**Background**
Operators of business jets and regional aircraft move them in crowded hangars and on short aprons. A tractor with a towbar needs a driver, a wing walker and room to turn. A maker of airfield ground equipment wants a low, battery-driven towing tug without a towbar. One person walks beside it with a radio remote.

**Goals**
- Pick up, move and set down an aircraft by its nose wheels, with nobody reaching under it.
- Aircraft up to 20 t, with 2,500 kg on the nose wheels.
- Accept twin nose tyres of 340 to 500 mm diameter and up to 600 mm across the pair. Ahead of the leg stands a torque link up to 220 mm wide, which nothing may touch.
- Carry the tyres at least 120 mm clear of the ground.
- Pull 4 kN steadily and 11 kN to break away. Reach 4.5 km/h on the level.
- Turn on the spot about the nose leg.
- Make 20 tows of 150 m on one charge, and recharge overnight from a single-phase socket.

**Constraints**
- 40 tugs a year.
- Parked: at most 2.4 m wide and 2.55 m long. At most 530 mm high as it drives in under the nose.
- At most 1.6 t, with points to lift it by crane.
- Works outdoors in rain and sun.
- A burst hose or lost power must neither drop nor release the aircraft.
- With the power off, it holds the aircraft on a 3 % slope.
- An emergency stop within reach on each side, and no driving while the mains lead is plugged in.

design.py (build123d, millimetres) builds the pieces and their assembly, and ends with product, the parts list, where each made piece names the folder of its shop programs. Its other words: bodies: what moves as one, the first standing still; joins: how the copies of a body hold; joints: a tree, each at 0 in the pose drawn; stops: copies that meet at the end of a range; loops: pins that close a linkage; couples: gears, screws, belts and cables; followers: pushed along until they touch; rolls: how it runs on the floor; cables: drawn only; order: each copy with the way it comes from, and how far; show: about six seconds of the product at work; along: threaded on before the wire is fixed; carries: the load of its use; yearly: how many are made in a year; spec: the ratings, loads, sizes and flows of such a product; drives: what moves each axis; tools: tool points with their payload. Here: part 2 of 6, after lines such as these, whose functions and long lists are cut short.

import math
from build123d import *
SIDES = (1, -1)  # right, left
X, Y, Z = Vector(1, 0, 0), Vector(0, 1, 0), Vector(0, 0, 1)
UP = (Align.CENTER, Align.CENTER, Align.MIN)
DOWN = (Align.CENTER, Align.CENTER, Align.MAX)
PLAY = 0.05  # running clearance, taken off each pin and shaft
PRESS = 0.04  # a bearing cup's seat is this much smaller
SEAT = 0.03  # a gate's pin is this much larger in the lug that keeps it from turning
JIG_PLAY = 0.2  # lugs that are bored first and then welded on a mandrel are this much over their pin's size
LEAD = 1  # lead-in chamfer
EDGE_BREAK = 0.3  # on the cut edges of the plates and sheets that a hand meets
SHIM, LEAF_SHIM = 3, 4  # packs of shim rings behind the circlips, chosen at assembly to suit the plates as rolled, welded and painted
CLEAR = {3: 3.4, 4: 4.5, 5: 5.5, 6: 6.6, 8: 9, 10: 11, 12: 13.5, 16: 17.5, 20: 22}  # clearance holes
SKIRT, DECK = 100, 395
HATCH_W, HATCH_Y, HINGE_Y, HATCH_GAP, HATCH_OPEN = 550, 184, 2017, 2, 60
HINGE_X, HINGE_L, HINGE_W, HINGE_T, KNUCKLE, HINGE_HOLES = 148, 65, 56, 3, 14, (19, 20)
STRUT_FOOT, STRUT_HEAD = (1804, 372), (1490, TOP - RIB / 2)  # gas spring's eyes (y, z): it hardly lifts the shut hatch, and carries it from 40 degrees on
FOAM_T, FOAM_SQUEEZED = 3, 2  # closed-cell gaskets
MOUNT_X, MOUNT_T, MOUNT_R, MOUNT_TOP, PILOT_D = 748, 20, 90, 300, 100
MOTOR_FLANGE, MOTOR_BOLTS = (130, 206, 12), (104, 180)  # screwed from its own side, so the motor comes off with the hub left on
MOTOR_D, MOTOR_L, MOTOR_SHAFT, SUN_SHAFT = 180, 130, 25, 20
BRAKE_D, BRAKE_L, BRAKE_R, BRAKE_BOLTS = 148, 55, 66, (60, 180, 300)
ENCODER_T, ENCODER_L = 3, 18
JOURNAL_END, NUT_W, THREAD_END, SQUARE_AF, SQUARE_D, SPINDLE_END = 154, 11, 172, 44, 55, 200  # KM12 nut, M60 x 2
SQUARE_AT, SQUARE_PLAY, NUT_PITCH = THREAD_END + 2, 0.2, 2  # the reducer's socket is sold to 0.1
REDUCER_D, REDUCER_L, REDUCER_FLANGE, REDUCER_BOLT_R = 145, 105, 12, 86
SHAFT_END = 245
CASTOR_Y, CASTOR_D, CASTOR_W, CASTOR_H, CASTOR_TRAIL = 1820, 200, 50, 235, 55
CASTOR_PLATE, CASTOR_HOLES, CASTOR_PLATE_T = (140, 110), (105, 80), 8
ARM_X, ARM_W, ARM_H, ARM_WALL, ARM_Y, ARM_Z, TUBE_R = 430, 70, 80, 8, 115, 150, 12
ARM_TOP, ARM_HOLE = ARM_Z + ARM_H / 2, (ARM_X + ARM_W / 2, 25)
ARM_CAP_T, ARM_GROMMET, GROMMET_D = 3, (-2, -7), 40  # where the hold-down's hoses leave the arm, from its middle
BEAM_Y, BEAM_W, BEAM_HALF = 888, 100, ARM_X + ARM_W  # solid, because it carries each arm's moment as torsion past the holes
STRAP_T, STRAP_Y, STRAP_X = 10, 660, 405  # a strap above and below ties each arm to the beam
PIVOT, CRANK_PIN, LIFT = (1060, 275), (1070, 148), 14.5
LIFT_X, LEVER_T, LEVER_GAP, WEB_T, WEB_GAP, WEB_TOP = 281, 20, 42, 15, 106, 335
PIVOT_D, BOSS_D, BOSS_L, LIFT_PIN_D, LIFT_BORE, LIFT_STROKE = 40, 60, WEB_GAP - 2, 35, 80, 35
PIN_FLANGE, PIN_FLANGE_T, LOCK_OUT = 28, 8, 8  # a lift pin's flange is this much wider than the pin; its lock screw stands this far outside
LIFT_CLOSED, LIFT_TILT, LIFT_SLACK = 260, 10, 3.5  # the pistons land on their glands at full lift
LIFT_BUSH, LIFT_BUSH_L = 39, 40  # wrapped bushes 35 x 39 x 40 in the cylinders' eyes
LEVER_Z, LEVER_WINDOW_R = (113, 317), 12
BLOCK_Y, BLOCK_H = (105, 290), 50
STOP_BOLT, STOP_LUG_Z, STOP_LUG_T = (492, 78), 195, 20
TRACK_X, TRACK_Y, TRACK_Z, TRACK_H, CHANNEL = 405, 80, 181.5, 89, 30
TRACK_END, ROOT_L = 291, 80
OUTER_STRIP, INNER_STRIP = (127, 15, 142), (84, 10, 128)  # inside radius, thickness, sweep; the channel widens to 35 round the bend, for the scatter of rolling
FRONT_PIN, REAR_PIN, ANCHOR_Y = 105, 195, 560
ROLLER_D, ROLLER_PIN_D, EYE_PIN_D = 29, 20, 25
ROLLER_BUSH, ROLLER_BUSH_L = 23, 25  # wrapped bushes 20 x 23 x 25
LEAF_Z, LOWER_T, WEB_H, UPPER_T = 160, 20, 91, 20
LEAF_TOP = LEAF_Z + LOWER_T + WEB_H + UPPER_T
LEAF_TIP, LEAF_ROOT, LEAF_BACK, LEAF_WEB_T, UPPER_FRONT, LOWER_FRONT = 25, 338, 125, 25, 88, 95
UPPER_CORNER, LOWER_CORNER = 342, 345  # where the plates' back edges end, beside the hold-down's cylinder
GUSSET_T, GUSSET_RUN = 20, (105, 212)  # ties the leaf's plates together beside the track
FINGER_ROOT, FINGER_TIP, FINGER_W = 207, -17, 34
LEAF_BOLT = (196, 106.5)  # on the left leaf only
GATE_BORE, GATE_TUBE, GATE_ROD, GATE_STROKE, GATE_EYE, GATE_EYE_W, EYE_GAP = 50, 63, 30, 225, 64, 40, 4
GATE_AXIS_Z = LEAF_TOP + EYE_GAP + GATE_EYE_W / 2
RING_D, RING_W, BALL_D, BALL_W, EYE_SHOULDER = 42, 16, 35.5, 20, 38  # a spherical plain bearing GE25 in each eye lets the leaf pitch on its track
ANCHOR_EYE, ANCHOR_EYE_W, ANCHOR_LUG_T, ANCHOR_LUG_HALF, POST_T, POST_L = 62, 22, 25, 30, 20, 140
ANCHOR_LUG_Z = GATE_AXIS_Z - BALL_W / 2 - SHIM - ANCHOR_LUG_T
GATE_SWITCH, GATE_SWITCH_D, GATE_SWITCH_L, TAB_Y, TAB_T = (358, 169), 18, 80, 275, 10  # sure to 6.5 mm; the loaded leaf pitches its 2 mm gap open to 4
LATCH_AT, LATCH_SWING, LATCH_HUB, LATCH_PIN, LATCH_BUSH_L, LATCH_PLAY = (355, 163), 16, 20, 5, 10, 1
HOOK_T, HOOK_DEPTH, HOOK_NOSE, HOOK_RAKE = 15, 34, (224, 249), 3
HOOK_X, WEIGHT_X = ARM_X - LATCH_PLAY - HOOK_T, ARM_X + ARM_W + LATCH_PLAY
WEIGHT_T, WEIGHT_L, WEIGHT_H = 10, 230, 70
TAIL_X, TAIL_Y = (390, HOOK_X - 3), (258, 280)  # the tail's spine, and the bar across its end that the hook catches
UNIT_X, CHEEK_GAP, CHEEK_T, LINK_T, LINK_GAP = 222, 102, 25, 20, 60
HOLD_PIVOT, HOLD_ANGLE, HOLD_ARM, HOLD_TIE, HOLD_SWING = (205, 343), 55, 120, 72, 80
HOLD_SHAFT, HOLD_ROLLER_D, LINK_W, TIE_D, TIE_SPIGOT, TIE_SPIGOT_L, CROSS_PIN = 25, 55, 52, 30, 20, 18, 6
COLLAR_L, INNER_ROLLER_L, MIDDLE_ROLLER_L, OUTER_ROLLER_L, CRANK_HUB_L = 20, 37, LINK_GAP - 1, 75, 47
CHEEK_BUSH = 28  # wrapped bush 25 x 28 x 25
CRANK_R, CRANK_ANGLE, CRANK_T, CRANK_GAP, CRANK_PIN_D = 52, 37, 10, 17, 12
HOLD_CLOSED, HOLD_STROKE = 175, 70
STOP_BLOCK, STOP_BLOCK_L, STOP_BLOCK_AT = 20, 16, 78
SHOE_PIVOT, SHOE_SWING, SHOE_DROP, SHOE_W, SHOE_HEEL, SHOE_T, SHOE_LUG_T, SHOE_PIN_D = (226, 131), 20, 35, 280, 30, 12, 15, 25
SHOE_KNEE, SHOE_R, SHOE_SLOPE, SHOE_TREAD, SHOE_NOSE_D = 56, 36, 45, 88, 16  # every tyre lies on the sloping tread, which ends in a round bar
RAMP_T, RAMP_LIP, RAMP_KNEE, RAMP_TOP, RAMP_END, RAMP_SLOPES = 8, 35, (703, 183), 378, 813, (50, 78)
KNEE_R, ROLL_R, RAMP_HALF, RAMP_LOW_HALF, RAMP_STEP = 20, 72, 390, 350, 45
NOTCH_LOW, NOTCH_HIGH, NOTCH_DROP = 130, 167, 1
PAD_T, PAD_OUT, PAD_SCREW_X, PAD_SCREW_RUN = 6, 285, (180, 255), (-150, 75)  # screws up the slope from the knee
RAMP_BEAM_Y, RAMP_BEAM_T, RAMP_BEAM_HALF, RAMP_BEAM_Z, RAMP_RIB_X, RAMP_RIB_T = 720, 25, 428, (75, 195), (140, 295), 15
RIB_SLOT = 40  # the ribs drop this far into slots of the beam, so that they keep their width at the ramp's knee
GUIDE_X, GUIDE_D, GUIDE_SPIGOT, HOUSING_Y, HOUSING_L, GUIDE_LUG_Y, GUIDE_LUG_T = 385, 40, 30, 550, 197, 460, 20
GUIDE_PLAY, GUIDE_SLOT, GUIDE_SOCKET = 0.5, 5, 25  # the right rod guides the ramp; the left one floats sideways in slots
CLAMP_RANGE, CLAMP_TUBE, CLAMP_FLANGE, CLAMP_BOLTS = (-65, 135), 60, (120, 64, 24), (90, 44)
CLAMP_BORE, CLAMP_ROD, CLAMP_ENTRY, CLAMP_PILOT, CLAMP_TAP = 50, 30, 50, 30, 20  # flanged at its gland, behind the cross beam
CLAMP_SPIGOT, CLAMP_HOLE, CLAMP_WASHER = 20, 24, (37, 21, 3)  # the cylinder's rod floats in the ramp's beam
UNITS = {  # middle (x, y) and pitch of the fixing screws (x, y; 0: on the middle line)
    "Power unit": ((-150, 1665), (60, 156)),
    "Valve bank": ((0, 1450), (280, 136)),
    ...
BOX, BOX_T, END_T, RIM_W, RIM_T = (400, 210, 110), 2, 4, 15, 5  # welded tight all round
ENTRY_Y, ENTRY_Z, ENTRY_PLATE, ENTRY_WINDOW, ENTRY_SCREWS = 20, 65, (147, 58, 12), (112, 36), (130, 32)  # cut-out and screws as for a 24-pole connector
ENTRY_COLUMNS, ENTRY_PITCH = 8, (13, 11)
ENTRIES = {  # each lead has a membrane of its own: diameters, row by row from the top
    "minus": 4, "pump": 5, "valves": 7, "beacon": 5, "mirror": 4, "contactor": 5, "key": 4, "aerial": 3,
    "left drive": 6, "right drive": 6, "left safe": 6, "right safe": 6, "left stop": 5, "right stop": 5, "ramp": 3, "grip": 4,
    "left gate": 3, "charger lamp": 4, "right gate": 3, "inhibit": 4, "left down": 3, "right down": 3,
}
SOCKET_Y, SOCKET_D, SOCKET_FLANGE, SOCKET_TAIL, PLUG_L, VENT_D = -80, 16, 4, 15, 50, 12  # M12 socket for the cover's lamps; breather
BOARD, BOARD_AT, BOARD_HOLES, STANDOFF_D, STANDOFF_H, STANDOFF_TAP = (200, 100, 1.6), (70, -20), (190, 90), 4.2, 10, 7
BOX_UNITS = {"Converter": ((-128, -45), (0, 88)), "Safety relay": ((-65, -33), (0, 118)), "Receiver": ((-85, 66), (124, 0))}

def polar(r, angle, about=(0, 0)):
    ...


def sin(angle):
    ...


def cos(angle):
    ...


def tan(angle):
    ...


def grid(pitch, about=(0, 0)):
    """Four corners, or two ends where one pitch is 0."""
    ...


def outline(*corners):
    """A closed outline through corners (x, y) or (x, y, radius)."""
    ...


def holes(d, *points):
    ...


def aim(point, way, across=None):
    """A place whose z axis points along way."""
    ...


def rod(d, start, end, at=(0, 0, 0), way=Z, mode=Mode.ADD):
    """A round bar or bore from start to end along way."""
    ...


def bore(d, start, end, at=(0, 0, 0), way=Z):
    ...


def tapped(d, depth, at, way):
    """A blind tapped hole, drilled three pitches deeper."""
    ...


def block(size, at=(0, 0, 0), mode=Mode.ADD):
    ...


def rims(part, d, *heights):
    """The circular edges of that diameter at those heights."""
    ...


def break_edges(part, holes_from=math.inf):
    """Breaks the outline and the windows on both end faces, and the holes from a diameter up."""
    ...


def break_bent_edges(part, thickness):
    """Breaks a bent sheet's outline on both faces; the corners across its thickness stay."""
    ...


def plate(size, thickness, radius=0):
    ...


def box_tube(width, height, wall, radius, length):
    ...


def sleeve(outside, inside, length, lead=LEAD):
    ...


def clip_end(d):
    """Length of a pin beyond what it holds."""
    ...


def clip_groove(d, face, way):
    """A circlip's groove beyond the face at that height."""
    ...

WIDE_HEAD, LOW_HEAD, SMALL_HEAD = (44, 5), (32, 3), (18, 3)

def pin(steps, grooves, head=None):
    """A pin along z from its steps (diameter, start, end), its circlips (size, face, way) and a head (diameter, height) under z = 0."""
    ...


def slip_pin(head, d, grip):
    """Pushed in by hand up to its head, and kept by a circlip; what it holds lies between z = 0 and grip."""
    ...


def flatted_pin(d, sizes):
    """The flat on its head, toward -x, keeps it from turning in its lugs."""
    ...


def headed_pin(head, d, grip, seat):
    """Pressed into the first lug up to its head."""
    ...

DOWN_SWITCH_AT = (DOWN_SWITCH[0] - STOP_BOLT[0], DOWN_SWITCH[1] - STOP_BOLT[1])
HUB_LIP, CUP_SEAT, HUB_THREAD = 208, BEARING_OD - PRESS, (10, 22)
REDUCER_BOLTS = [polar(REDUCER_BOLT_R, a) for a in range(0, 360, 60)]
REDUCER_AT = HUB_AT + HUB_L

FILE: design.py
def make_reducer_ring():
    with BuildPart() as ring:
        rod(CUP_SEAT - PLAY, -5, 0)
        rod(HUB_LIP + 2, 0, REDUCER_FLANGE)
        rod(REDUCER_D, 0, REDUCER_L)
        chamfer(rims(ring, REDUCER_D, REDUCER_L), 6)
        bore(100, -5, 10)
        bore(REDUCER_D - 24, 10, REDUCER_L - 12)
        for x, y in REDUCER_BOLTS:
            bore(CLEAR[10], 0, REDUCER_FLANGE, (x, y, 0))
    return ring.part


def make_reducer_carrier():
    socket = SQUARE_AT - REDUCER_AT, SPINDLE_END + 1 - REDUCER_AT
    with BuildPart() as carrier:  # with the planets of both stages
        rod(90, socket[0], socket[1] + 4)
        rod(REDUCER_D - 24.2, socket[0] + 2, socket[0] + 12)
        rod(REDUCER_D - 30, REDUCER_L - 21, REDUCER_L - 12.5)
        for a in range(0, 360, 120):
            rod(40, socket[1], REDUCER_L - 20, (*polar(39.5, a), 0))
        bore(40, 0, REDUCER_L)
        block((SQUARE_AF, SQUARE_AF, socket[1]), mode=Mode.SUBTRACT)
    return carrier.part


SUN_AT, SUN_KEY, BRAKE_KEY = SHAFT_END - 36, (6, 6, 25, 3.5), (8, 7, 20, 4)  # DIN 6885 A: width, height, length, depth in the shaft


def make_reducer_sun():
    with BuildPart() as sun:
        rod(37, 0, REDUCER_AT + REDUCER_L - 12.2 - SUN_AT)
        bore(SUN_SHAFT + 0.02, 0, SHAFT_END - SUN_AT + 1)  # the keyed shaft slides in; the sun stays in the reducer
        block((6, SUN_KEY[0], SHAFT_END - SUN_AT), (SUN_SHAFT / 2 - 0.2, 0, 0), Mode.SUBTRACT)
    return sun.part


def make_motor_stator():
    with BuildPart() as stator:  # z = 0 is its flange
        rod(MOTOR_D, -MOTOR_L, 0)
        for z in range(-MOTOR_L + 22, -25, 14):  # cooling ribs
            bore(MOTOR_D + 2, z, z + 7)
            rod(MOTOR_D - 12, z, z + 7)
        with BuildSketch():
            RectangleRounded(*MOTOR_FLANGE[:2], 13)
            holes(CLEAR[10], *grid(MOTOR_BOLTS))
        extrude(amount=-MOTOR_FLANGE[2])
        rod(PILOT_D - PLAY, 0, 5)
        block((40, 70, 70), (MOTOR_D / 2 + 10, 0, -100))  # terminal box
        bore(101, -MOTOR_L + 20, -20)
        bore(MOTOR_SHAFT + 0.1, -MOTOR_L, 5)
        for a in BRAKE_BOLTS:
            bore(6, -MOTOR_L, -MOTOR_L + 16, (*polar(BRAKE_R, a), 0))
    return stator.part


KEYS = ((SUN_KEY, SUN_SHAFT, MOUNT_T + SUN_AT + 18), (BRAKE_KEY, MOTOR_SHAFT, -MOTOR_L - 13))  # key, shaft, middle along the rotor


def make_motor_rotor():
    with BuildPart() as rotor:
        rod(100, -MOTOR_L + 20.5, -20.5)
        rod(MOTOR_SHAFT, -MOTOR_L - BRAKE_L, MOUNT_T + SUN_AT)
        rod(SUN_SHAFT, 0, MOUNT_T + SHAFT_END)
        rod(12, -MOTOR_L - BRAKE_L - 14, 0)
        for (width, _, length, depth), shaft, z in KEYS:
            with BuildSketch(Plane((shaft / 2 - depth, 0, z), x_dir=Z, z_dir=X)):
                SlotOverall(length, width)
            extrude(amount=depth, mode=Mode.SUBTRACT)
    return rotor.part


def make_key(width, height, length, _):
    with BuildPart() as key:
        with BuildSketch():
            SlotOverall(length, width)
        extrude(amount=height)
    return key.part


def make_brake_body():
    with BuildPart() as body:  # coil and sprung plate; z runs away from the motor
        rod(BRAKE_D, 0, BRAKE_L)
        chamfer(rims(body, BRAKE_D, BRAKE_L), 1.5)
        bore(121, 0, 10)  # the disc's room, sealed against the motor
        bore(43, 0, BRAKE_L)
        for a in BRAKE_BOLTS:
            bore(6.4, 0, BRAKE_L, (*polar(BRAKE_R, a), 0))
    return body.part


def make_brake_disc():
    with BuildPart() as disc:
        rod(119, 0.1, 9.9)
        rod(42, 0.1, 25)
        bore(MOTOR_SHAFT, 0, 25)
        block((6.6, BRAKE_KEY[0], 25), (MOTOR_SHAFT / 2, 0, 0), Mode.SUBTRACT)
    return disc.part


def make_encoder_body():
    with BuildPart() as body:
        rod(BRAKE_D, 0, ENCODER_T)
        rod(58, 0, ENCODER_L)
        bore(31, 0, ENCODER_L - 3)
        for a in BRAKE_BOLTS:
            bore(6.4, 0, ENCODER_T, (*polar(BRAKE_R, a), 0))
    return body.part


def make_encoder_ring():
    with BuildPart() as ring:
        rod(30, 0, 14)
        bore(12, 0, 14)
    return ring.part


CASTOR_AXLE = (0, CASTOR_TRAIL, CASTOR_D / 2 - CASTOR_H)


def make_castor_plate():
    with BuildPart() as top:
        with BuildSketch():
            RectangleRounded(*CASTOR_PLATE, 10)
            holes(CLEAR[10], *grid(CASTOR_HOLES))
        extrude(amount=-CASTOR_PLATE_T)
        rod(84, -14, 0)  # upper race
        rod(20, -28.2, 0)  # king pin
        rod(30, -32, -28.2)
    return top.part


def make_castor_fork():
    _, y, z = CASTOR_AXLE
    with BuildPart() as fork:
        extrude(Plane.YZ * outline((-42, -20), (-42, -40), (y, z - 32, 16), (y + 26, z, 16), (42, -20)), amount=38, both=True)
        block((62, 400, 200), (0, 0, -228), Mode.SUBTRACT)
        rod(84, -21, -14.2)  # lower race
        bore(20.2, -28, 0)
        rod(20, -43, 43, CASTOR_AXLE, X)
    return fork.part


def make_castor_wheel():
    with BuildPart() as wheel:
        rod(CASTOR_D, -CASTOR_W / 2, CASTOR_W / 2)
        fillet(wheel.edges().filter_by(GeomType.CIRCLE), 8)
        for s in SIDES:
            bore(140, 10, CASTOR_W, way=Z * s)
        rod(62, -30.8, 30.8)
        bore(20.1, -31, 31)
    return wheel.part


# Cradle: its pieces are bored first, then welded on mandrels in a jig and painted as one

CLAMP_SCREWS = grid(CLAMP_BOLTS)


def make_cross_beam():  # z runs across the tug, x toward the head
    with BuildPart() as beam:
        Box(BEAM_W, ARM_H, 2 * BEAM_HALF)
        chamfer(beam.edges(), EDGE_BREAK)
        bore(CLAMP_ENTRY, -BEAM_W, BEAM_W, way=X)
        for s in SIDES:
            bore(GUIDE_D + GUIDE_PLAY, -BEAM_W, BEAM_W, (0, 0, s * GUIDE_X), X)  # the guide rod goes in from behind
            bore(ARM_HOLE[1], -BEAM_W, BEAM_W, (0, 0, s * ARM_HOLE[0]), X)  # hoses to the hold-downs
        with BuildSketch(Plane((-BEAM_W / 2, 0, -GUIDE_X), x_dir=Z, z_dir=X)):
            SlotCenterToCenter(GUIDE_SLOT, GUIDE_D + GUIDE_PLAY)
        extrude(amount=GUIDE_SOCKET, mode=Mode.SUBTRACT)
        for z, y in CLAMP_SCREWS:
            tapped(8, CLAMP_TAP, (BEAM_W / 2, y, z), -X)
    return beam.part


def make_corner_strap():  # its tapered tip leads the load gently into the arm's flange
    inner, outer, middle, back = ARM_X + TUBE_R, ARM_X + ARM_W - TUBE_R, ARM_X + ARM_W / 2, BEAM_Y + BEAM_W - 10
    with BuildPart() as strap:
        extrude(outline((middle - 12, STRAP_Y, 10), (middle + 12, STRAP_Y, 10), (outer, STRAP_Y + 100), (outer, back, 10), (STRAP_X, back, 10),
                        (STRAP_X, BEAM_Y + 24, 20), (inner, BEAM_Y - 30, 60), (inner, STRAP_Y + 100)), amount=STRAP_T)
        break_edges(strap)
    return strap.part


LATCH_HOLE = (0, ARM_Z - LATCH_AT[1], LATCH_AT[0] - ARM_Y)


def make_side_arm():
    with BuildPart() as arm:
        add(box_tube(ARM_W, ARM_H, ARM_WALL, TUBE_R, BEAM_Y - ARM_Y))
        break_edges(arm)
        bore(ROLLER_BUSH, -ARM_W, ARM_W, LATCH_HOLE, X)  # the latch's bushes
    return arm.part


def make_arm_cap():
    with BuildPart() as cap:
        add(plate((ARM_W - ARM_WALL, ARM_H - ARM_WALL), ARM_CAP_T, TUBE_R - ARM_WALL / 2))
        bore(GROMMET_D, 0, ARM_CAP_T, (*ARM_GROMMET, 0))
    return cap.part


def make_lift_lever():
    back, heel, neck = BEAM_Y + BEAM_W, PIVOT[0] + 45, PIVOT[0] - 44
    with BuildPart() as lever:
        with BuildSketch():
            add(outline((BEAM_Y + 15, ARM_TOP), (back, ARM_TOP), (back, LEVER_Z[0]), (heel, LEVER_Z[0], 35), (heel, LEVER_Z[1], 42), (neck, LEVER_Z[1], 42), (neck, 255, 12), (BEAM_Y + 15, ARM_TOP + 15)))
            holes(BOSS_D + 0.3, PIVOT)
            holes(LIFT_PIN_D + JIG_PLAY, CRANK_PIN)
        extrude(amount=LEVER_T)
    return lever.part


BUSH_D, BUSH_L, BOSS_BORE = 44, 40, 42  # wrapped bushes 40 x 44 x 40


def bush_housing(length):
    with BuildPart() as housing:
        rod(BOSS_D, 0, length)
        bore(BOSS_BORE, 0, length)
        for start in (0, length - BUSH_L):
            bore(BUSH_D, start, start + BUSH_L)
        chamfer(rims(housing, BOSS_D, 0, length) + rims(housing, BUSH_D, 0, length), LEAD)
    return housing.part


def make_pivot_boss():
    return bush_housing(BOSS_L)


def track_strip(inside, thickness, angle):
    """Flat bar rolled about the origin, with a straight tail along +y."""
    radius = inside + thickness / 2
    with BuildPart() as strip:
        with BuildLine() as line:
            bend = CenterArc((0, 0), radius, 180, angle)
            Line((-radius, TRACK_END - TRACK_Y), bend @ 0)
        with BuildSketch(Plane.XZ.offset(TRACK_Y - TRACK_END)):
            with Locations((-radius, TRACK_H / 2)):
                Rectangle(thickness, TRACK_H)
        sweep(path=line.wire())
        break_bent_edges(strip, thickness)
    return strip.part


OUTER_CENTRE, INNER_CENTRE = (TRACK_X - CHANNEL / 2 + OUTER_STRIP[0], TRACK_Y), (TRACK_X + CHANNEL / 2 + sum(INNER_STRIP[:2]), TRACK_Y)


def make_outer_strip():
    return track_strip(*OUTER_STRIP)


def make_inner_strip():
    return track_strip(*INNER_STRIP)


def make_track_root():
    return plate((CHANNEL, ROOT_L), TRACK_H)


def make_track_block():
    return plate((ARM_W, BLOCK_H), BLOCK_Y[1] - BLOCK_Y[0])


def make_stop_lug():
    back, front = BLOCK_Y[0] - STOP_BOLT[1], DOWN_SWITCH_AT[1] - 12
    with BuildPart() as lug:
        with BuildSketch():
            add(outline((-45, back), (-22, front, 14), (22, front, 14), (22, back)))
            holes(20, (0, 0))  # M20
        extrude(amount=STOP_LUG_T)
    return lug.part


def guide_lug(slot):
    face, width = ARM_X - GUIDE_X, GUIDE_SPIGOT + GUIDE_PLAY
    with BuildPart() as lug:
        with BuildSketch():
            add(outline((-34, -32, 28), (face, -28), (face, 28), (-34, 32, 28)))
            SlotCenterToCenter(slot, width, mode=Mode.SUBTRACT) if slot else holes(width, (0, 0))
        extrude(amount=GUIDE_LUG_T)
    return lug.part


def make_guide_lug():
    return guide_lug(0)


def make_slotted_lug():
    return guide_lug(GUIDE_SLOT)


def make_anchor_post():
    high = ANCHOR_LUG_Z - ARM_TOP
    with BuildPart() as post:
        extrude(outline((-POST_L / 2, 0), (POST_L / 2, 0), (ANCHOR_LUG_HALF + 8, high), (-ANCHOR_LUG_HALF - 8, high)), amount=POST_T)
    return post.part


POST_FACE = ARM_X + TUBE_R


def make_anchor_lug():
    back = POST_FACE + POST_T - TRACK_X
    with BuildPart() as lug:
        with BuildSketch():
            add(outline((-28, -ANCHOR_LUG_HALF, 26), (back, -ANCHOR_LUG_HALF), (back, ANCHOR_LUG_HALF), (-28, ANCHOR_LUG_HALF, 26)))
            holes(EYE_PIN_D, (0, 0))
        extrude(amount=ANCHOR_LUG_T)
    return lug.part


def make_switch_tab():
    strip = TRACK_X - CHANNEL / 2 - OUTER_STRIP[1] - GATE_SWITCH[0]
    with BuildPart() as tab:
        with BuildSketch():
            add(outline((-19, -19, 10), (strip, -19, 6), (strip, 55), (-19, 20, 10)))
            holes(GATE_SWITCH_D, (0, 0))  # M18 x 1
        extrude(amount=TAB_T)
    return tab.part


def make_ramp_tab():
    with BuildPart() as tab:
        with BuildSketch():
            add(outline((-16, -16, 10), (POST_FACE - GUIDE_X, -16), (POST_FACE - GUIDE_X, 16), (-16, 16, 10)))
            holes(12, (0, 0))  # M12 x 1
        extrude(amount=TAB_T)
    return tab.part


def latch_plate(corners, thickness, pin_angle):
    """A plate on the latch's shaft, cross-drilled for its spring pin."""
    with BuildPart() as part:
        with BuildSketch():
            add(outline(*corners))
            holes(ROLLER_PIN_D, (0, 0))
        extrude(amount=thickness)
        bore(LATCH_PIN, -3 * LATCH_HUB, 3 * LATCH_HUB, (0, 0, thickness / 2), (*polar(1, pin_angle), 0))
    return part.part


def make_latch_hook():  # drawn as it stands latched; its face is raked, so the pull draws it in
    (tip, face), top, throat = (y - LATCH_AT[0] for y in HOOK_NOSE), TRACK_Z - LATCH_AT[1], LEAF_Z - 2 - LATCH_AT[1]
    return latch_plate([(LATCH_HUB, LATCH_HUB, 12), (-25, LATCH_HUB, 15), (-55, throat, 30), (face - HOOK_RAKE, throat, 2), (face, top), (tip, top, 3),
                        (tip, throat - HOOK_DEPTH, 20), (-60, throat - HOOK_DEPTH, 60), (-20, -LATCH_HUB, 20), (LATCH_HUB, -LATCH_HUB, 12)], HOOK_T, 90)


def make_latch_weight():
    top = WEIGHT_H - LATCH_HUB
    return latch_plate([(-LATCH_HUB, -LATCH_HUB, 8), (WEIGHT_L, -LATCH_HUB, 10), (WEIGHT_L, top, 10), (120, top, 20), (60, LATCH_HUB, 30), (-LATCH_HUB, LATCH_HUB, 8)], WEIGHT_T, 90 + LATCH_SWING)


LATCH_L = WEIGHT_X + WEIGHT_T - HOOK_X
LATCH_SHAFT, LATCH_PINS = ([(ROLLER_PIN_D - PLAY, 0, LATCH_L)], []), (HOOK_T / 2, LATCH_L - WEIGHT_T / 2)


def make_latch_shaft():
    with BuildPart() as shaft:
        add(pin(*LATCH_SHAFT))
        for z in LATCH_PINS:
            bore(LATCH_PIN, -ROLLER_PIN_D, ROLLER_PIN_D, (0, 0, z), Y)
    return shaft.part


WEB_GRIP, LEVER_GRIP = WEB_GAP + 2 * WEB_T, LEVER_GAP + 2 * LEVER_T
PIVOT_PIN, LIFT_ANCHOR_PIN = (([(d - PLAY, 0, WEB_GRIP + 2)], [], (d + PIN_FLANGE, PIN_FLANGE_T)) for d in (PIVOT_D, LIFT_PIN_D))
LIFT_ROD_PIN = slip_pin(WIDE_HEAD, LIFT_PIN_D, LEVER_GRIP + SHIM)


def flanged_pin(d, sizes):
    """It slides in by hand; one screw through its flange keeps it in and from turning."""
    with BuildPart() as part:
        add(pin(*sizes))
        bore(CLEAR[6], -PIN_FLANGE_T, 0, (d / 2 + LOCK_OUT, 0, 0))
    return part.part


def make_pivot_pin():
    return flanged_pin(PIVOT_D, PIVOT_PIN)


def make_lift_anchor_pin():
    return flanged_pin(LIFT_PIN_D, LIFT_ANCHOR_PIN)


def make_lift_rod_pin():
    return flatted_pin(LIFT_PIN_D, LIFT_ROD_PIN)


# Ramp

def ramp_line(out):
    """Lip, knee, crown and end of the ramp's profile (y, z), that far out from its face."""
    low, high = RAMP_SLOPES
    lip = (RAMP_KNEE[0] - (RAMP_KNEE[1] - RAMP_LIP) / tan(low), RAMP_LIP)
    crown = (RAMP_KNEE[0] + (RAMP_TOP - RAMP_KNEE[1]) / tan(high), RAMP_TOP)
    return [polar(out, 90 + low, lip), (*polar(out / cos((high - low) / 2), 90 + (low + high) / 2, RAMP_KNEE), KNEE_R - out),
            (*polar(out / cos(high / 2), 90 + high / 2, crown), ROLL_R + out), (RAMP_END, RAMP_TOP + out)]


def on_ramp(run, out=0):
    """Point (y, z) and normal of the ramp's face, that far up from the knee (down, if negative)."""
    slope = RAMP_SLOPES[run > 0]
    return polar(out, 90 + slope, polar(run, slope, RAMP_KNEE)), polar(1, 90 + slope)


ROLL_AT = (ramp_line(0)[2][0] + ROLL_R * tan(RAMP_SLOPES[1] / 2), RAMP_TOP - ROLL_R)


def ramp_notch():
    """Room for the landing gear's torque link; it widens evenly round the rolled top."""
    sweep_angle, steps = RAMP_SLOPES[1], 6
    planes = [Plane((0, *polar(ROLL_R, 90 + a, ROLL_AT)), x_dir=X, z_dir=(0, *polar(1, a))) for a in [sweep_angle * (1 - k / steps) for k in range(steps + 1)]]
    with BuildPart() as notch:
        for k, plane in enumerate(planes):
            with BuildSketch(plane):
                Rectangle(2 * (NOTCH_LOW + (NOTCH_HIGH - NOTCH_LOW) * k / steps), 30)
        loft()
        for plane, half, length in ((planes[0], NOTCH_LOW, -NOTCH_DROP), (planes[-1], NOTCH_HIGH, 30)):
            with BuildSketch(plane):
                Rectangle(2 * half, 30)
            extrude(amount=length)
    return notch.part


PAD_SCREWS = [(x, *on_ramp(run)) for x in PAD_SCREW_X for run in PAD_SCREW_RUN]  # x, (y, z), normal


def make_ramp():
    with BuildPart() as ramp:
        extrude(Plane.YZ * outline(*ramp_line(0), *ramp_line(-RAMP_T)[::-1]), amount=RAMP_HALF, both=True)
        add(ramp_notch(), mode=Mode.SUBTRACT)
        with BuildSketch(Plane((0, *on_ramp(RAMP_STEP)[0]), x_dir=X, z_dir=(0, *polar(1, RAMP_SLOPES[1])))):  # narrower between the guides
            with Locations(*[(s * (RAMP_LOW_HALF + 50), 0) for s in SIDES]):
                Rectangle(100, 400)
        extrude(amount=-400, mode=Mode.SUBTRACT)
        break_bent_edges(ramp, RAMP_T)
        for s in SIDES:
            for x, point, normal in PAD_SCREWS:
                bore(6, -RAMP_T, 0, (s * x, *point), (0, *normal))  # M6
    return ramp.part


SUNK, SUNK_HEAD = 0.3, 13.44  # the M6 countersunk heads lie below the pad's face


def slide_pad(s):
    with BuildPart() as pad:
        extrude(Plane.YZ.offset(s * NOTCH_LOW) * outline(*ramp_line(PAD_T), *ramp_line(0)[::-1]), amount=PAD_OUT - NOTCH_LOW, dir=(s, 0, 0))
        add(ramp_notch(), mode=Mode.SUBTRACT)
        for x, point, normal in PAD_SCREWS:
            with Locations(aim(Vector(s * x, *point) + Vector(0, *normal) * PAD_T, (0, *normal))):
                CounterSinkHole(CLEAR[6] / 2, SUNK_HEAD / 2 + SUNK, PAD_T, 90)
    return pad.part


def make_right_pad():
    return slide_pad(1)


def make_left_pad():
    return slide_pad(-1)


def make_ramp_beam():
    with BuildPart() as beam:
        with BuildSketch():
            low, high = RAMP_BEAM_Z
            half = [(RAMP_RIB_X[1] + 30, low, 20), (RAMP_BEAM_HALF, ARM_Z - 45, 30), (RAMP_BEAM_HALF, high, 30)]
            add(outline(*half, *[(-x, z, r) for x, z, r in half[::-1]]))
            holes(BOSS_D + 0.3, *[(s * GUIDE_X, ARM_Z) for s in SIDES])
            holes(CLAMP_HOLE, (0, ARM_Z))
            with Locations(*[(s * (x + RAMP_RIB_T / 2), high) for s in SIDES for x in RAMP_RIB_X]):
                Rectangle(RAMP_RIB_T + 0.3, 2 * RIB_SLOT, mode=Mode.SUBTRACT)
        extrude(amount=RAMP_BEAM_T)
        break_edges(beam)
    return beam.part


def ramp_rib(*head):
    toe, back, seat = on_ramp(-175, -RAMP_T)[0], RAMP_BEAM_Y + RAMP_BEAM_T, RAMP_BEAM_Z[1] - RIB_SLOT
    with BuildPart() as rib:
        extrude(outline(toe, ramp_line(-RAMP_T)[1], *head, (back, RAMP_BEAM_Z[1]), (back, seat), (RAMP_BEAM_Y, seat),
                        (RAMP_BEAM_Y, RAMP_BEAM_Z[0] + 5), (toe[0] + 10, toe[1] - 8)), amount=RAMP_RIB_T)
        break_edges(rib)
    return rib.part


def make_inner_rib():  # ends below the notch
    y, z = on_ramp(140, -RAMP_T)[0]
    return ramp_rib((y, z), (y + 20, z - 8))


def make_outer_rib():  # carries the rolled top
    crown, (y, z) = ramp_line(-RAMP_T)[2:]
    return ramp_rib(crown, (y, z), (y, z - 10), (y - 25, z - 20, 20))


def make_guide_housing():
    return bush_housing(HOUSING_L)


GUIDE_L, GUIDE_GRIP = BEAM_Y + GUIDE_SOCKET - 5 - GUIDE_LUG_Y - GUIDE_LUG_T, GUIDE_LUG_T + SHIM
GUIDE_ROD = [(GUIDE_D - PLAY, -GUIDE_L, 0), (GUIDE_SPIGOT - PLAY, 0, GUIDE_GRIP + clip_end(GUIDE_SPIGOT))], [(GUIDE_SPIGOT, GUIDE_GRIP, 1)]


def make_guide_rod():  # z = 0 is its shoulder
    return pin(*GUIDE_ROD)


# Gate leaves: each runs on two rollers in its track, which swings it open

def leaf_plate(front, reach, flare, thickness, rear_hole, finger, bolt=False, tail=False):
    tip, side, back = [(LEAF_TIP, front)], TRACK_X + reach, REAR_PIN + reach
    heel = [(side, back, reach), (UPPER_CORNER, back, 5)]
    if tail:  # the latch's hook rises into its notch
        (inner, spine), (catch, end) = TAIL_X, TAIL_Y
        heel = [(side, back, 5), (spine, back, 3), (spine, catch, 3), (side, catch), (side, end, 8), (inner, end, 8), (inner, back, 8), (LOWER_CORNER, back, 5), (LEAF_ROOT, GUSSET_RUN[1])]
    if finger:  # it covers the gap between the leaves, and passes the other one with 8 mm to spare
        nose = front - FINGER_W - 4
        tip = [(LEAF_TIP, front - 4), (FINGER_TIP, front - 4, 10), (FINGER_TIP, nose + 6, 14), (LEAF_TIP + 10, nose, 60), (FINGER_ROOT, front)]
    with BuildPart() as leaf:
        with BuildSketch():
            add(outline(*tip, (TRACK_X - 45, front, 20), (TRACK_X - 25, FRONT_PIN - reach, 20), (side, FRONT_PIN - reach, reach), *heel,
                        (flare, LEAF_BACK), (LEAF_TIP, LEAF_BACK)))
            holes(ROLLER_PIN_D, (TRACK_X, FRONT_PIN))
            holes(rear_hole, (TRACK_X, REAR_PIN))
            if bolt:
                holes(12, LEAF_BOLT)  # M12
        extrude(amount=thickness)
        break_edges(leaf)
    return leaf.part


LOWER_REACH = 22

def make_right_top_plate():
    return leaf_plate(UPPER_FRONT, 28, 305, UPPER_T, EYE_PIN_D, True)


def make_left_top_plate():
    return leaf_plate(UPPER_FRONT, 28, 305, UPPER_T, EYE_PIN_D, False, bolt=True)


def make_right_bottom_plate():
    return leaf_plate(LOWER_FRONT, LOWER_REACH, 335, LOWER_T, ROLLER_PIN_D, False, tail=True)


def make_left_bottom_plate():
    return leaf_plate(LOWER_FRONT, LOWER_REACH, 335, LOWER_T, ROLLER_PIN_D, True, tail=True)


def make_leaf_web():
    with BuildPart() as web:
        with BuildSketch():
            Rectangle(LEAF_ROOT - LEAF_TIP, WEB_H)
        extrude(amount=LEAF_WEB_T)
        break_edges(web)
    return web.part


def make_leaf_gusset():
    # Its top and bottom edges are bevelled from both sides and welded through; the bevels are drawn filled
    return plate((GUSSET_RUN[1] - GUSSET_RUN[0], WEB_H), GUSSET_T)


def make_cheek():
    (y, z), (hold_y, hold_z) = SHOE_PIVOT, HOLD_PIVOT
    crease = (y + SHOE_DROP * tan(SHOE_SWING / 2), z - SHOE_DROP)  # the shoe swings between the sole's two flats
    toe = polar(22, SHOE_SWING, crease)
    with BuildPart() as cheek:
        with BuildSketch():
            add(outline((LEAF_BACK, LEAF_Z), (y - SHOE_HEEL - 5, crease[1]), (*crease, 40), (*toe, 4), (toe[0], z + 11, 25), (hold_y - 10, 240, 120), (hold_y + 38, hold_z, 60),
                        (hold_y + 30, hold_z + 100, 8), (hold_y - 6, hold_z + 100, 10), (hold_y - 44, hold_z - 4, 90), (LEAF_BACK + 12, LEAF_TOP - 10), (LEAF_BACK, LEAF_TOP - 10)))
            holes(CHEEK_BUSH, HOLD_PIVOT)
            holes(SHOE_PIN_D, SHOE_PIVOT)
        extrude(amount=CHEEK_T)
        break_edges(cheek)
    return cheek.part


def make_stop_block():
    return plate((STOP_BLOCK, STOP_BLOCK), STOP_BLOCK_L)


TRACK_ROLLER = (ROLLER_D, ROLLER_BUSH, WEB_H - 1, 0.5)


def make_track_roller():
    return sleeve(*TRACK_ROLLER)


BALL_LOW, BALL_TOP = GATE_AXIS_Z - BALL_W / 2, GATE_AXIS_Z + BALL_W / 2
LEAF_GRIP, EYE_H, EYE_HEAD = LEAF_TOP - LEAF_Z + LEAF_SHIM, BALL_TOP - LEAF_TOP, (30, 13)
FRONT_ROLLER_PIN = headed_pin(WIDE_HEAD, ROLLER_PIN_D, LEAF_GRIP, UPPER_T)
REAR_ROLLER_PIN = ([(EYE_PIN_D + SEAT, 0, EYE_H + UPPER_T), (ROLLER_PIN_D - PLAY, EYE_H + UPPER_T, EYE_H + LEAF_GRIP + clip_end(ROLLER_PIN_D))],
                   [(ROLLER_PIN_D, EYE_H + LEAF_GRIP, 1)], EYE_HEAD)  # tight in the ball and the top plate, so that the leaf turns on the greased sphere
ANCHOR_PIN = headed_pin(LOW_HEAD, EYE_PIN_D, BALL_TOP + SHIM - ANCHOR_LUG_Z, ANCHOR_LUG_T)


def make_front_pin():
    return pin(*FRONT_ROLLER_PIN)


def make_rear_pin():
    return pin(*REAR_ROLLER_PIN)


def make_anchor_pin():
    return pin(*ANCHOR_PIN)


def on_tread(run, under=0):
    """Point (y, z) from the shoe's pivot, that far down the tread from the knee and that far under its face."""
    return polar(under, 270 - SHOE_SLOPE, polar(run, -SHOE_SLOPE, (SHOE_KNEE, -SHOE_DROP)))


def shoe_line(under):
    """Heel, knee and end of the shoe's profile, that far under its face."""
    return [(-SHOE_HEEL, -SHOE_DROP - under), (*on_tread(under * tan(SHOE_SLOPE / 2), under), SHOE_R + SHOE_T - under), on_tread(SHOE_TREAD - SHOE_NOSE_D / 2, under)]


def make_shoe():
    with BuildPart() as shoe:
        extrude(Plane.YZ * outline(*shoe_line(SHOE_T), *shoe_line(0)[::-1]), amount=SHOE_W / 2, both=True)
    return shoe.part


def make_shoe_nose():
    with BuildPart() as nose:
        rod(SHOE_NOSE_D, -SHOE_W / 2, SHOE_W / 2)
    return nose.part


def make_shoe_lug():
    # Its foot is bevelled from both sides, welded through and dressed flush beside the cheek; the bevels are drawn filled
    with BuildPart() as lug:
        with BuildSketch():
            add(outline((-26, -SHOE_DROP), (34, -SHOE_DROP), (22, 26, 22), (-26, 26, 22)))
            holes(SHOE_PIN_D, (0, 0))
        extrude(amount=SHOE_LUG_T)
    return lug.part


CHEEK_IN, CHEEK_OUT = UNIT_X - CHEEK_GAP / 2 - CHEEK_T, UNIT_X + CHEEK_GAP / 2 + CHEEK_T
LINK_X = (UNIT_X - LINK_GAP / 2 - LINK_T, UNIT_X + LINK_GAP / 2)
HUB_FACE = CHEEK_OUT + 0.5
HOLD_X = HUB_FACE + CRANK_HUB_L / 2  # plane of the hold-down's cylinder
SHOE_GRIP = HUB_FACE + CRANK_HUB_L + SHIM - CHEEK_IN
SHOE_PIN = slip_pin(LOW_HEAD, SHOE_PIN_D, SHOE_GRIP)


def make_shoe_pin():
    return flatted_pin(SHOE_PIN_D, SHOE_PIN)


def make_link():
    with BuildPart() as link:
        with BuildSketch():
            with Locations((HOLD_ARM / 2, 0)):
                SlotCenterToCenter(HOLD_ARM, LINK_W)
            holes(HOLD_SHAFT, (0, 0), (HOLD_ARM, 0))
            holes(TIE_SPIGOT, (HOLD_TIE, 0))
        extrude(amount=LINK_T)
        bore(CROSS_PIN, -LINK_W, LINK_W, (0, 0, LINK_T / 2), Y)
    return link.part


def make_tie_bar():
    with BuildPart() as bar:
        rod(TIE_D, 0, LINK_GAP)
        rod(TIE_SPIGOT - PLAY, -TIE_SPIGOT_L, LINK_GAP + TIE_SPIGOT_L)
        chamfer(rims(bar, TIE_SPIGOT, -TIE_SPIGOT_L, LINK_GAP + TIE_SPIGOT_L), LEAD)
    return bar.part


SHAFT_GRIP = HUB_FACE - CHEEK_IN + 0.5 + COLLAR_L + SHIM
SHAFT_PINS = [HUB_FACE - x - LINK_T / 2 for x in LINK_X]
CRANK_SHAFT = [(HOLD_SHAFT - PLAY, 0, SHAFT_GRIP + clip_end(HOLD_SHAFT))], [(HOLD_SHAFT, SHAFT_GRIP, 1)], (HOLD_ROLLER_D, CRANK_HUB_L)


def make_crank_shaft():
    with BuildPart() as shaft:
        add(pin(*CRANK_SHAFT))
        for z in SHAFT_PINS:
            bore(CROSS_PIN, -HOLD_SHAFT, HOLD_SHAFT, (0, 0, z), Y)
    return shaft.part


def make_crank():
    with BuildPart() as crank:
        with BuildSketch():
            add(outline((0, -22), (CRANK_R + 14, -14, 12), (CRANK_R + 14, 14, 12), (0, 22)))
            holes(HOLD_ROLLER_D, (0, 0))
            holes(CRANK_PIN_D, (CRANK_R, 0))
        extrude(amount=CRANK_T)
    return crank.part


CRANK_GRIP = CRANK_GAP + 2 * CRANK_T
HOLD_ROD_PIN = slip_pin(SMALL_HEAD, CRANK_PIN_D, CRANK_GRIP)


def make_crank_pin():
    return flatted_pin(CRANK_PIN_D, HOLD_ROD_PIN)


AXLE_IN, AXLE_OUT = LINK_X[0] - 0.5 - INNER_ROLLER_L, LINK_X[1] + LINK_T + 0.5 + OUTER_ROLLER_L
AXLE_GRIP = AXLE_OUT + SHIM - AXLE_IN
ROLLER_AXLE = [(HOLD_SHAFT - PLAY, -clip_end(HOLD_SHAFT), AXLE_GRIP + clip_end(HOLD_SHAFT))], [(HOLD_SHAFT, 0, -1), (HOLD_SHAFT, AXLE_GRIP, 1)]


def make_roller_axle():
    return pin(*ROLLER_AXLE)


def make_collar():
    return sleeve(HOLD_ROLLER_D, HOLD_SHAFT, COLLAR_L)


def make_inner_roller():
    return sleeve(HOLD_ROLLER_D, HOLD_SHAFT, INNER_ROLLER_L)


def make_middle_roller():
    return sleeve(HOLD_ROLLER_D, HOLD_SHAFT, MIDDLE_ROLLER_L)


def make_outer_roller():
    return sleeve(HOLD_ROLLER_D, HOLD_SHAFT, OUTER_ROLLER_L)


# Control box

BOX_SCREWS = [p for middle, pitch in BOX_UNITS.values() for p in grid(pitch, middle)]
BOARD_SCREWS = grid(BOARD_HOLES) + grid((0, BOARD_HOLES[1]))
BOARD_POSTS = [(BOARD_AT[0] + x, BOARD_AT[1] + y) for x, y in BOARD_SCREWS]
RIM, RIM_OPENING = (BOX[0] + 2 * RIM_W, BOX[1] + 2 * RIM_W), (BOX[0] - 2 * END_T - 4, BOX[1] - 2 * BOX_T - 4, 4)
LID_SCREWS = [(k * (BOX[0] + RIM_W) / 4, s * (BOX[1] + RIM_W) / 2) for k in range(-2, 3) for s in SIDES] + grid((BOX[0] + RIM_W, 0))  # outside the walls
ENTRY_SEATS = {name: ((k % ENTRY_COLUMNS - (ENTRY_COLUMNS - 1) / 2) * ENTRY_PITCH[0], (1 - k // ENTRY_COLUMNS) * ENTRY_PITCH[1]) for k, name in enumerate(ENTRIES)}


def channel(width, height, t):
    """A U of sheet, open at the top, with an inside radius of one thickness."""
    half = width / 2
    return outline((-half, height), (-half, 0, 2 * t), (half, 0, 2 * t), (half, height), (half - t, height), (half - t, t, t), (t - half, t, t), (t - half, height))


def make_control_box():
    length, width, height = BOX
    with BuildPart() as box:
        extrude(Plane.YZ * channel(width, height, BOX_T), amount=length / 2 - END_T, both=True)
        for d, points in ((CLEAR[6], grid(UNITS["Control box"][1])), (4, BOX_SCREWS), (STANDOFF_D, BOARD_POSTS)):
            for x, y in points:
                bore(d, 0, BOX_T, (x, y, 0))
    return box.part


def end_outline():
    half = BOX[1] / 2
    return outline((-half, BOX[2]), (-half, 0, 2 * BOX_T), (half, 0, 2 * BOX_T), (half, BOX[2]))


def make_entry_end():
    with BuildPart() as end:
        with BuildSketch():
            add(end_outline())
            with Locations((ENTRY_Y, ENTRY_Z)):
                RectangleRounded(*ENTRY_WINDOW, 3, mode=Mode.SUBTRACT)
            holes(4, *grid(ENTRY_SCREWS, (ENTRY_Y, ENTRY_Z)))  # M4
            holes(SOCKET_D + 0.2, (SOCKET_Y, ENTRY_Z))
        extrude(amount=END_T)
    return end.part


def make_vent_end():
    with BuildPart() as end:
        with BuildSketch():
            add(end_outline())
            holes(VENT_D, (0, ENTRY_Z))  # M12 x 1.5
        extrude(amount=END_T)
    return end.part


def lid_plate(hole, thickness, opening=True):
    with BuildPart() as part:
        with BuildSketch():
            RectangleRounded(*RIM, 6)
            if opening:
                RectangleRounded(*RIM_OPENING, mode=Mode.SUBTRACT)
            holes(hole, *LID_SCREWS)
        extrude(amount=thickness)
    return part.part


def make_box_rim():
    return lid_plate(4, RIM_T)  # M4


def make_lid_gasket():
    return lid_plate(CLEAR[4], FOAM_T)


def make_control_lid():
    return lid_plate(CLEAR[4], BOX_T, opening=False)


def make_control_board():
    with BuildPart() as board:
        with BuildSketch():
            Rectangle(*BOARD[:2])
            holes(3.2, *BOARD_SCREWS)
        extrude(amount=BOARD[2])
    return board.part


# Bought cylinders: the rear pin lies along z at the origin, and the rod points to +x

def eye(d, width, hole, x, neck):
    rod(d, -width / 2, width / 2, (x, 0, 0))
    with Locations((x + neck / 2, 0, 0)):
        Box(abs(neck), 0.7 * d, min(width, 0.7 * d))
    bore(hole, -width, width, (x, 0, 0))


def barrel(tube, inside, rod_d, start, room, end, ports, port_d, unions=True):
    """Tube from start to end, with the piston's room and two oil ports facing +y."""
    rod(tube, start, end, way=X)
    for x in ports:
        rod(port_d, 0, tube / 2 + PORT_BOSS, (x, 0, 0), Y)
        if unions:
            with BuildSketch(Plane((x, tube / 2 + PORT_BOSS, 0), x_dir=Z, z_dir=Y)) as nut:
                RegularPolygon(port_d / 2 - 2, 6, major_radius=False)
            extrude(nut.sketch, amount=UNION)
    bore(inside, *room, way=X)
    bore(rod_d + 0.1, room[1], end, way=X)


def union(at, way):
    """The nut of a hose's end."""
    with BuildSketch(Plane(aim(at, way))) as nut:
        RegularPolygon(9.5, 6, major_radius=False)
    extrude(nut.sketch, amount=UNION)


def bearing_seat(x, nipple, way):
    """A seat with a shoulder for the spherical bearing, and the way from the nipple to its ring's groove."""
    bore(EYE_SHOULDER, -GATE_EYE_W, GATE_EYE_W, (x, 0, 0))
    bore(RING_D - PRESS / 2, -GATE_EYE_W, RING_W / 2, (x, 0, 0))
    for d, depth in ((12, nipple), (6, nipple - NIPPLE_TAP), (3, 0)):  # spot face, M6 and grease way
        bore(d, depth, GATE_EYE, (x, 0, 0), way)


PISTON, GATE_PISTON, HOLD_PISTON, PORT_BOSS, UNION = 20, 52, 35, 9, 10
VALVE_W, VALVE_H = 36, 26  # the block of a load-holding valve, welded on a barrel over its ports
GATE_CLOSED, GATE_PORTS = ANCHOR_Y - REAR_PIN, (70, 300)
LIFT_PORTS, HOLD_PORTS = (75, 165), (45, 125)
GATE_PORT_AT, BANJO_THREAD, BANJO_H, BANJO_TAIL = GATE_TUBE / 2 + PORT_BOSS, (14, 11), 14, 26  # M14 x 1.5
CHECK_BODY, CHECK_TAIL, CHECK_SPREAD = (16, 60), 74, 9  # the gate's check valve along its barrel; its inlet and pilot ports
NIPPLE_AT, ANCHOR_NIPPLE_AT, NIPPLE_TAP = GATE_EYE / 2, ANCHOR_EYE / 2 - 1, 7
GREASE_NIPPLE_D, GREASE_NIPPLE_DEEP, GREASE_NIPPLE_AF, GREASE_NIPPLE_BODY, GREASE_NIPPLE_HEAD = 6, 5.5, 7, 3, 6.5  # DIN 71412 A


def make_gate_barrel():
    with BuildPart() as part:
        eye(ANCHOR_EYE, ANCHOR_EYE_W, EYE_SHOULDER, 0, 41)
        bearing_seat(0, ANCHOR_NIPPLE_AT, -X)
        barrel(GATE_TUBE, GATE_BORE, GATE_ROD, 40, (GATE_PISTON, GATE_PISTON + PISTON + GATE_STROKE), GATE_CLOSED - 42, GATE_PORTS, 24, unions=False)
        chamfer(part.faces().sort_by(Axis.X)[-1].outer_wire().edges(), 3)
        for x in GATE_PORTS:
            bore(BANJO_THREAD[0], 0, BANJO_THREAD[1], (x, GATE_PORT_AT, 0), -Y)
    return part.part


def make_gate_rod():
    with BuildPart() as part:
        with Locations((GATE_CLOSED, 0, 0)):
            Sphere(GATE_EYE / 2 + 2)
            Box(GATE_EYE + 10, GATE_EYE + 10, GATE_EYE_W, mode=Mode.INTERSECT)
        rod(GATE_BORE - 0.1, GATE_PISTON, GATE_PISTON + PISTON, way=X)
        rod(GATE_ROD, GATE_PISTON, GATE_CLOSED - 20, way=X)
        bearing_seat(GATE_CLOSED, NIPPLE_AT, -Y)
    return part.part


def make_eye_ring():
    with BuildPart() as ring:
        Cylinder(RING_D / 2, RING_W)
        Sphere((BALL_D + PLAY) / 2, mode=Mode.SUBTRACT)
        Torus(RING_D / 2 + 0.7, 1.7, mode=Mode.SUBTRACT)  # grease groove, with two holes to the sphere
        bore(2, -RING_D, RING_D, way=Y)
    return ring.part


def make_eye_ball():
    with BuildPart() as ball:
        Sphere(BALL_D / 2)
        Box(RING_D, RING_D, BALL_W, mode=Mode.INTERSECT)
        bore(EYE_PIN_D, -BALL_W, BALL_W)
    return ball.part


def banjo():
    """Ring and hollow bolt; z = 0 bears on the port, and the hose's tail points to +x."""
    rod(BANJO_THREAD[0], 2 - BANJO_THREAD[1], 0)
    rod(22, 0, BANJO_H)
    rod(12, 0, BANJO_TAIL, (0, 0, BANJO_H / 2), X)
    with Locations((0, 0, BANJO_H)):
        add(hexagon(19, 6))


def make_banjo_union():
    with BuildPart() as part:
        banjo()
        rod(8, 0, BANJO_TAIL, (0, 0, BANJO_H / 2), -X)  # for the check valve's pilot pipe
    return part.part


def make_gate_valve():  # its own hollow bolt screws into the rod side's port, so no hose lies between it and the piston
    start, end = CHECK_BODY
    with BuildPart() as valve:
        banjo()
        with Locations(((start + end) / 2, 0, BANJO_H / 2)):
            Box(end - start, VALVE_W, 22)
        for s in SIDES:
            rod(12, end, CHECK_TAIL, (0, s * CHECK_SPREAD, BANJO_H / 2), X)
    return valve.part


def make_grease_nipple():
    bead, top = GREASE_NIPPLE_HEAD / 2, GREASE_NIPPLE_BODY + 7.5
    with BuildPart() as nipple:
        Cylinder(GREASE_NIPPLE_D / 2, GREASE_NIPPLE_DEEP, align=DOWN)
        chamfer(nipple.edges().group_by(Axis.Z)[0], 0.6)
        with BuildSketch():
            RegularPolygon(GREASE_NIPPLE_AF / 2, 6, major_radius=False, rotation=30)
        extrude(amount=GREASE_NIPPLE_BODY)
        with BuildSketch(Plane(origin=(0, 0, GREASE_NIPPLE_BODY), x_dir=X, z_dir=-Y)):  # half the head
            Polygon((0, 0), (3, 0), (2.45, 1.4), (2.45, 2.8), (bead, 3.8), (bead, 4.9), (1.6, 7.5), (0, 7.5), align=None)
        revolve(axis=Axis.Z)
        with Locations((0, 0, top)):
            Cylinder(1, 1, mode=Mode.SUBTRACT)
            with Locations((0, 0, -0.9)):
                Sphere(0.9)  # the ball that closes it
        bore(2.5, -GREASE_NIPPLE_DEEP, GREASE_NIPPLE_BODY)
    return nipple.part


LIFT_TUBE = LIFT_BORE + 12


def make_lift_barrel():
    with BuildPart() as part:
        eye(60, BOSS_L, LIFT_BUSH, 0, 42)
        with Locations(aim((sum(LIFT_PORTS) / 2, 0, 0), Y)):
            Box(LIFT_PORTS[1] - LIFT_PORTS[0] + VALVE_W, VALVE_W, LIFT_TUBE / 2 + VALVE_H, align=UP)  # counterbalance valve
        for x in LIFT_PORTS:
            union((x, LIFT_TUBE / 2 + VALVE_H, 0), Y)
        barrel(LIFT_TUBE, LIFT_BORE, 45, 40, (65, 65 + 45 + LIFT_STROKE), LIFT_CLOSED - 62, (), 0)
    return part.part


def make_lift_rod():
    with BuildPart() as part:
        rod(LIFT_BORE - 0.1, 65, 110, way=X)
        rod(45, 65, LIFT_CLOSED - 50, way=X)
        eye(66, LEVER_GAP - 1, LIFT_BUSH, LIFT_CLOSED, -52)
    return part.part


def make_hold_barrel():
    with BuildPart() as part:
        eye(40, CRANK_HUB_L, SHOE_PIN_D, 0, 26)
        barrel(40, 32, 16, 24, (HOLD_PISTON, HOLD_PISTON + PISTON + HOLD_STROKE), HOLD_CLOSED - 30, HOLD_PORTS, 18)
    return part.part


def make_hold_rod():
    with BuildPart() as part:
        rod(31.9, HOLD_PISTON, HOLD_PISTON + PISTON, way=X)
        rod(16, HOLD_PISTON, HOLD_CLOSED - 12, way=X)
        eye(26, CRANK_GAP - 1, CRANK_PIN_D, HOLD_CLOSED, -18)
    return part.part


CLAMP_FACE = BEAM_Y + BEAM_W - RAMP_BEAM_Y - RAMP_BEAM_T  # from the flange to the ramp's beam
CLAMP_GLAND, CLAMP_GRIP = 20, RAMP_BEAM_T + CLAMP_WASHER[2]
CLAMP_ROOM = (-CLAMP_GLAND - PISTON - CLAMP_RANGE[1] + CLAMP_RANGE[0], -CLAMP_GLAND)
CLAMP_WAYS = (CLAMP_ROOM[0] - 5, CLAMP_ROOM[1] + 5)  # the oil enters beyond each end of the piston's travel
CLAMP_PORTS, CLAMP_TAIL = (CLAMP_WAYS[0] + 5, CLAMP_WAYS[0] + 35), CLAMP_ROOM[0] - 18
CLAMP_VALVE_TOP, CLAMP_PIPE_Z = CLAMP_TUBE / 2 + VALVE_H, CLAMP_TUBE / 2 + 12


def make_clamp_barrel():  # its flange bears on x = 0
    valve = CLAMP_PORTS[1] + 15 - CLAMP_TAIL
    with BuildPart() as part:
        with Locations((-CLAMP_FLANGE[2] / 2, 0, 0)):
            Box(CLAMP_FLANGE[2], *CLAMP_FLANGE[:2])
        rod(CLAMP_ENTRY - 0.5, 0, CLAMP_PILOT, way=X)  # the gland's nose locates it in the beam
        rod(CLAMP_TUBE, CLAMP_TAIL, 0, way=X)
        block((valve, VALVE_W, CLAMP_VALVE_TOP), (CLAMP_TAIL + valve / 2, 0, 0))  # load-holding valve, on the cap
        rod(18, 0, CLAMP_PIPE_Z + 8, (CLAMP_WAYS[1], 0, 0))
        rod(10, CLAMP_PORTS[1], CLAMP_WAYS[1], (0, 0, CLAMP_PIPE_Z), X)  # steel pipe from the valve to the gland's port
        for x in CLAMP_PORTS:
            union((x, VALVE_W / 2, CLAMP_PIPE_Z), Y)
            bore(6, 0, VALVE_W, (x, 0, CLAMP_PIPE_Z), Y)
        bore(CLAMP_BORE, *CLAMP_ROOM, way=X)
        bore(CLAMP_BORE - 10, CLAMP_WAYS[0] - 4, CLAMP_WAYS[1] + 4, way=X)
        bore(CLAMP_ROD + 0.1, CLAMP_ROOM[1], CLAMP_PILOT, way=X)
        for way, port in zip(CLAMP_WAYS, CLAMP_PORTS):
            bore(6, 0, CLAMP_PIPE_Z + 3, (way, 0, 0))
            bore(5, *sorted((way, port)), (0, 0, CLAMP_PIPE_Z), X)
        bore(BANJO_THREAD[0], 0, BANJO_THREAD[1], (CLAMP_WAYS[0], 0, CLAMP_VALVE_TOP), -Z)  # the grip sensor reads the cap side
        for y, z in CLAMP_SCREWS:
            bore(CLEAR[8], -CLAMP_FLANGE[2], 0, (0, y, z), X)
    return part.part


def make_clamp_rod():  # z = 0 is its shoulder
    piston = CLAMP_FACE + CLAMP_GLAND - CLAMP_RANGE[0]
    with BuildPart() as part:
        rod(CLAMP_SPIGOT, -CLAMP_GRIP - clip_end(CLAMP_SPIGOT), 0)
        rod(CLAMP_ROD, 0, piston + 1)
        rod(CLAMP_BORE - 0.1, piston, piston + PISTON)
        clip_groove(CLAMP_SPIGOT, -CLAMP_GRIP, -1)
    return part.part


SENSOR_L = 50


def make_grip_sensor():
    with BuildPart() as sensor:
        add(hexagon(22, 8))
        rod(BANJO_THREAD[0], 2 - BANJO_THREAD[1], 0)
        rod(19, 0, SENSOR_L)
    return sensor.part


def hatch_eye(angle):
    """(y, z) of the gas spring's upper eye with the hatch open by that angle."""
    y, z = STRUT_HEAD[0] - HINGE_Y, STRUT_HEAD[1] - DECK - KNUCKLE / 2
    return HINGE_Y + y * cos(angle) + z * sin(angle), DECK + KNUCKLE / 2 - y * sin(angle) + z * cos(angle)


STRUT_SHUT, STRUT_OPEN = (math.dist(STRUT_FOOT, hatch_eye(a)) for a in (0, HATCH_OPEN))
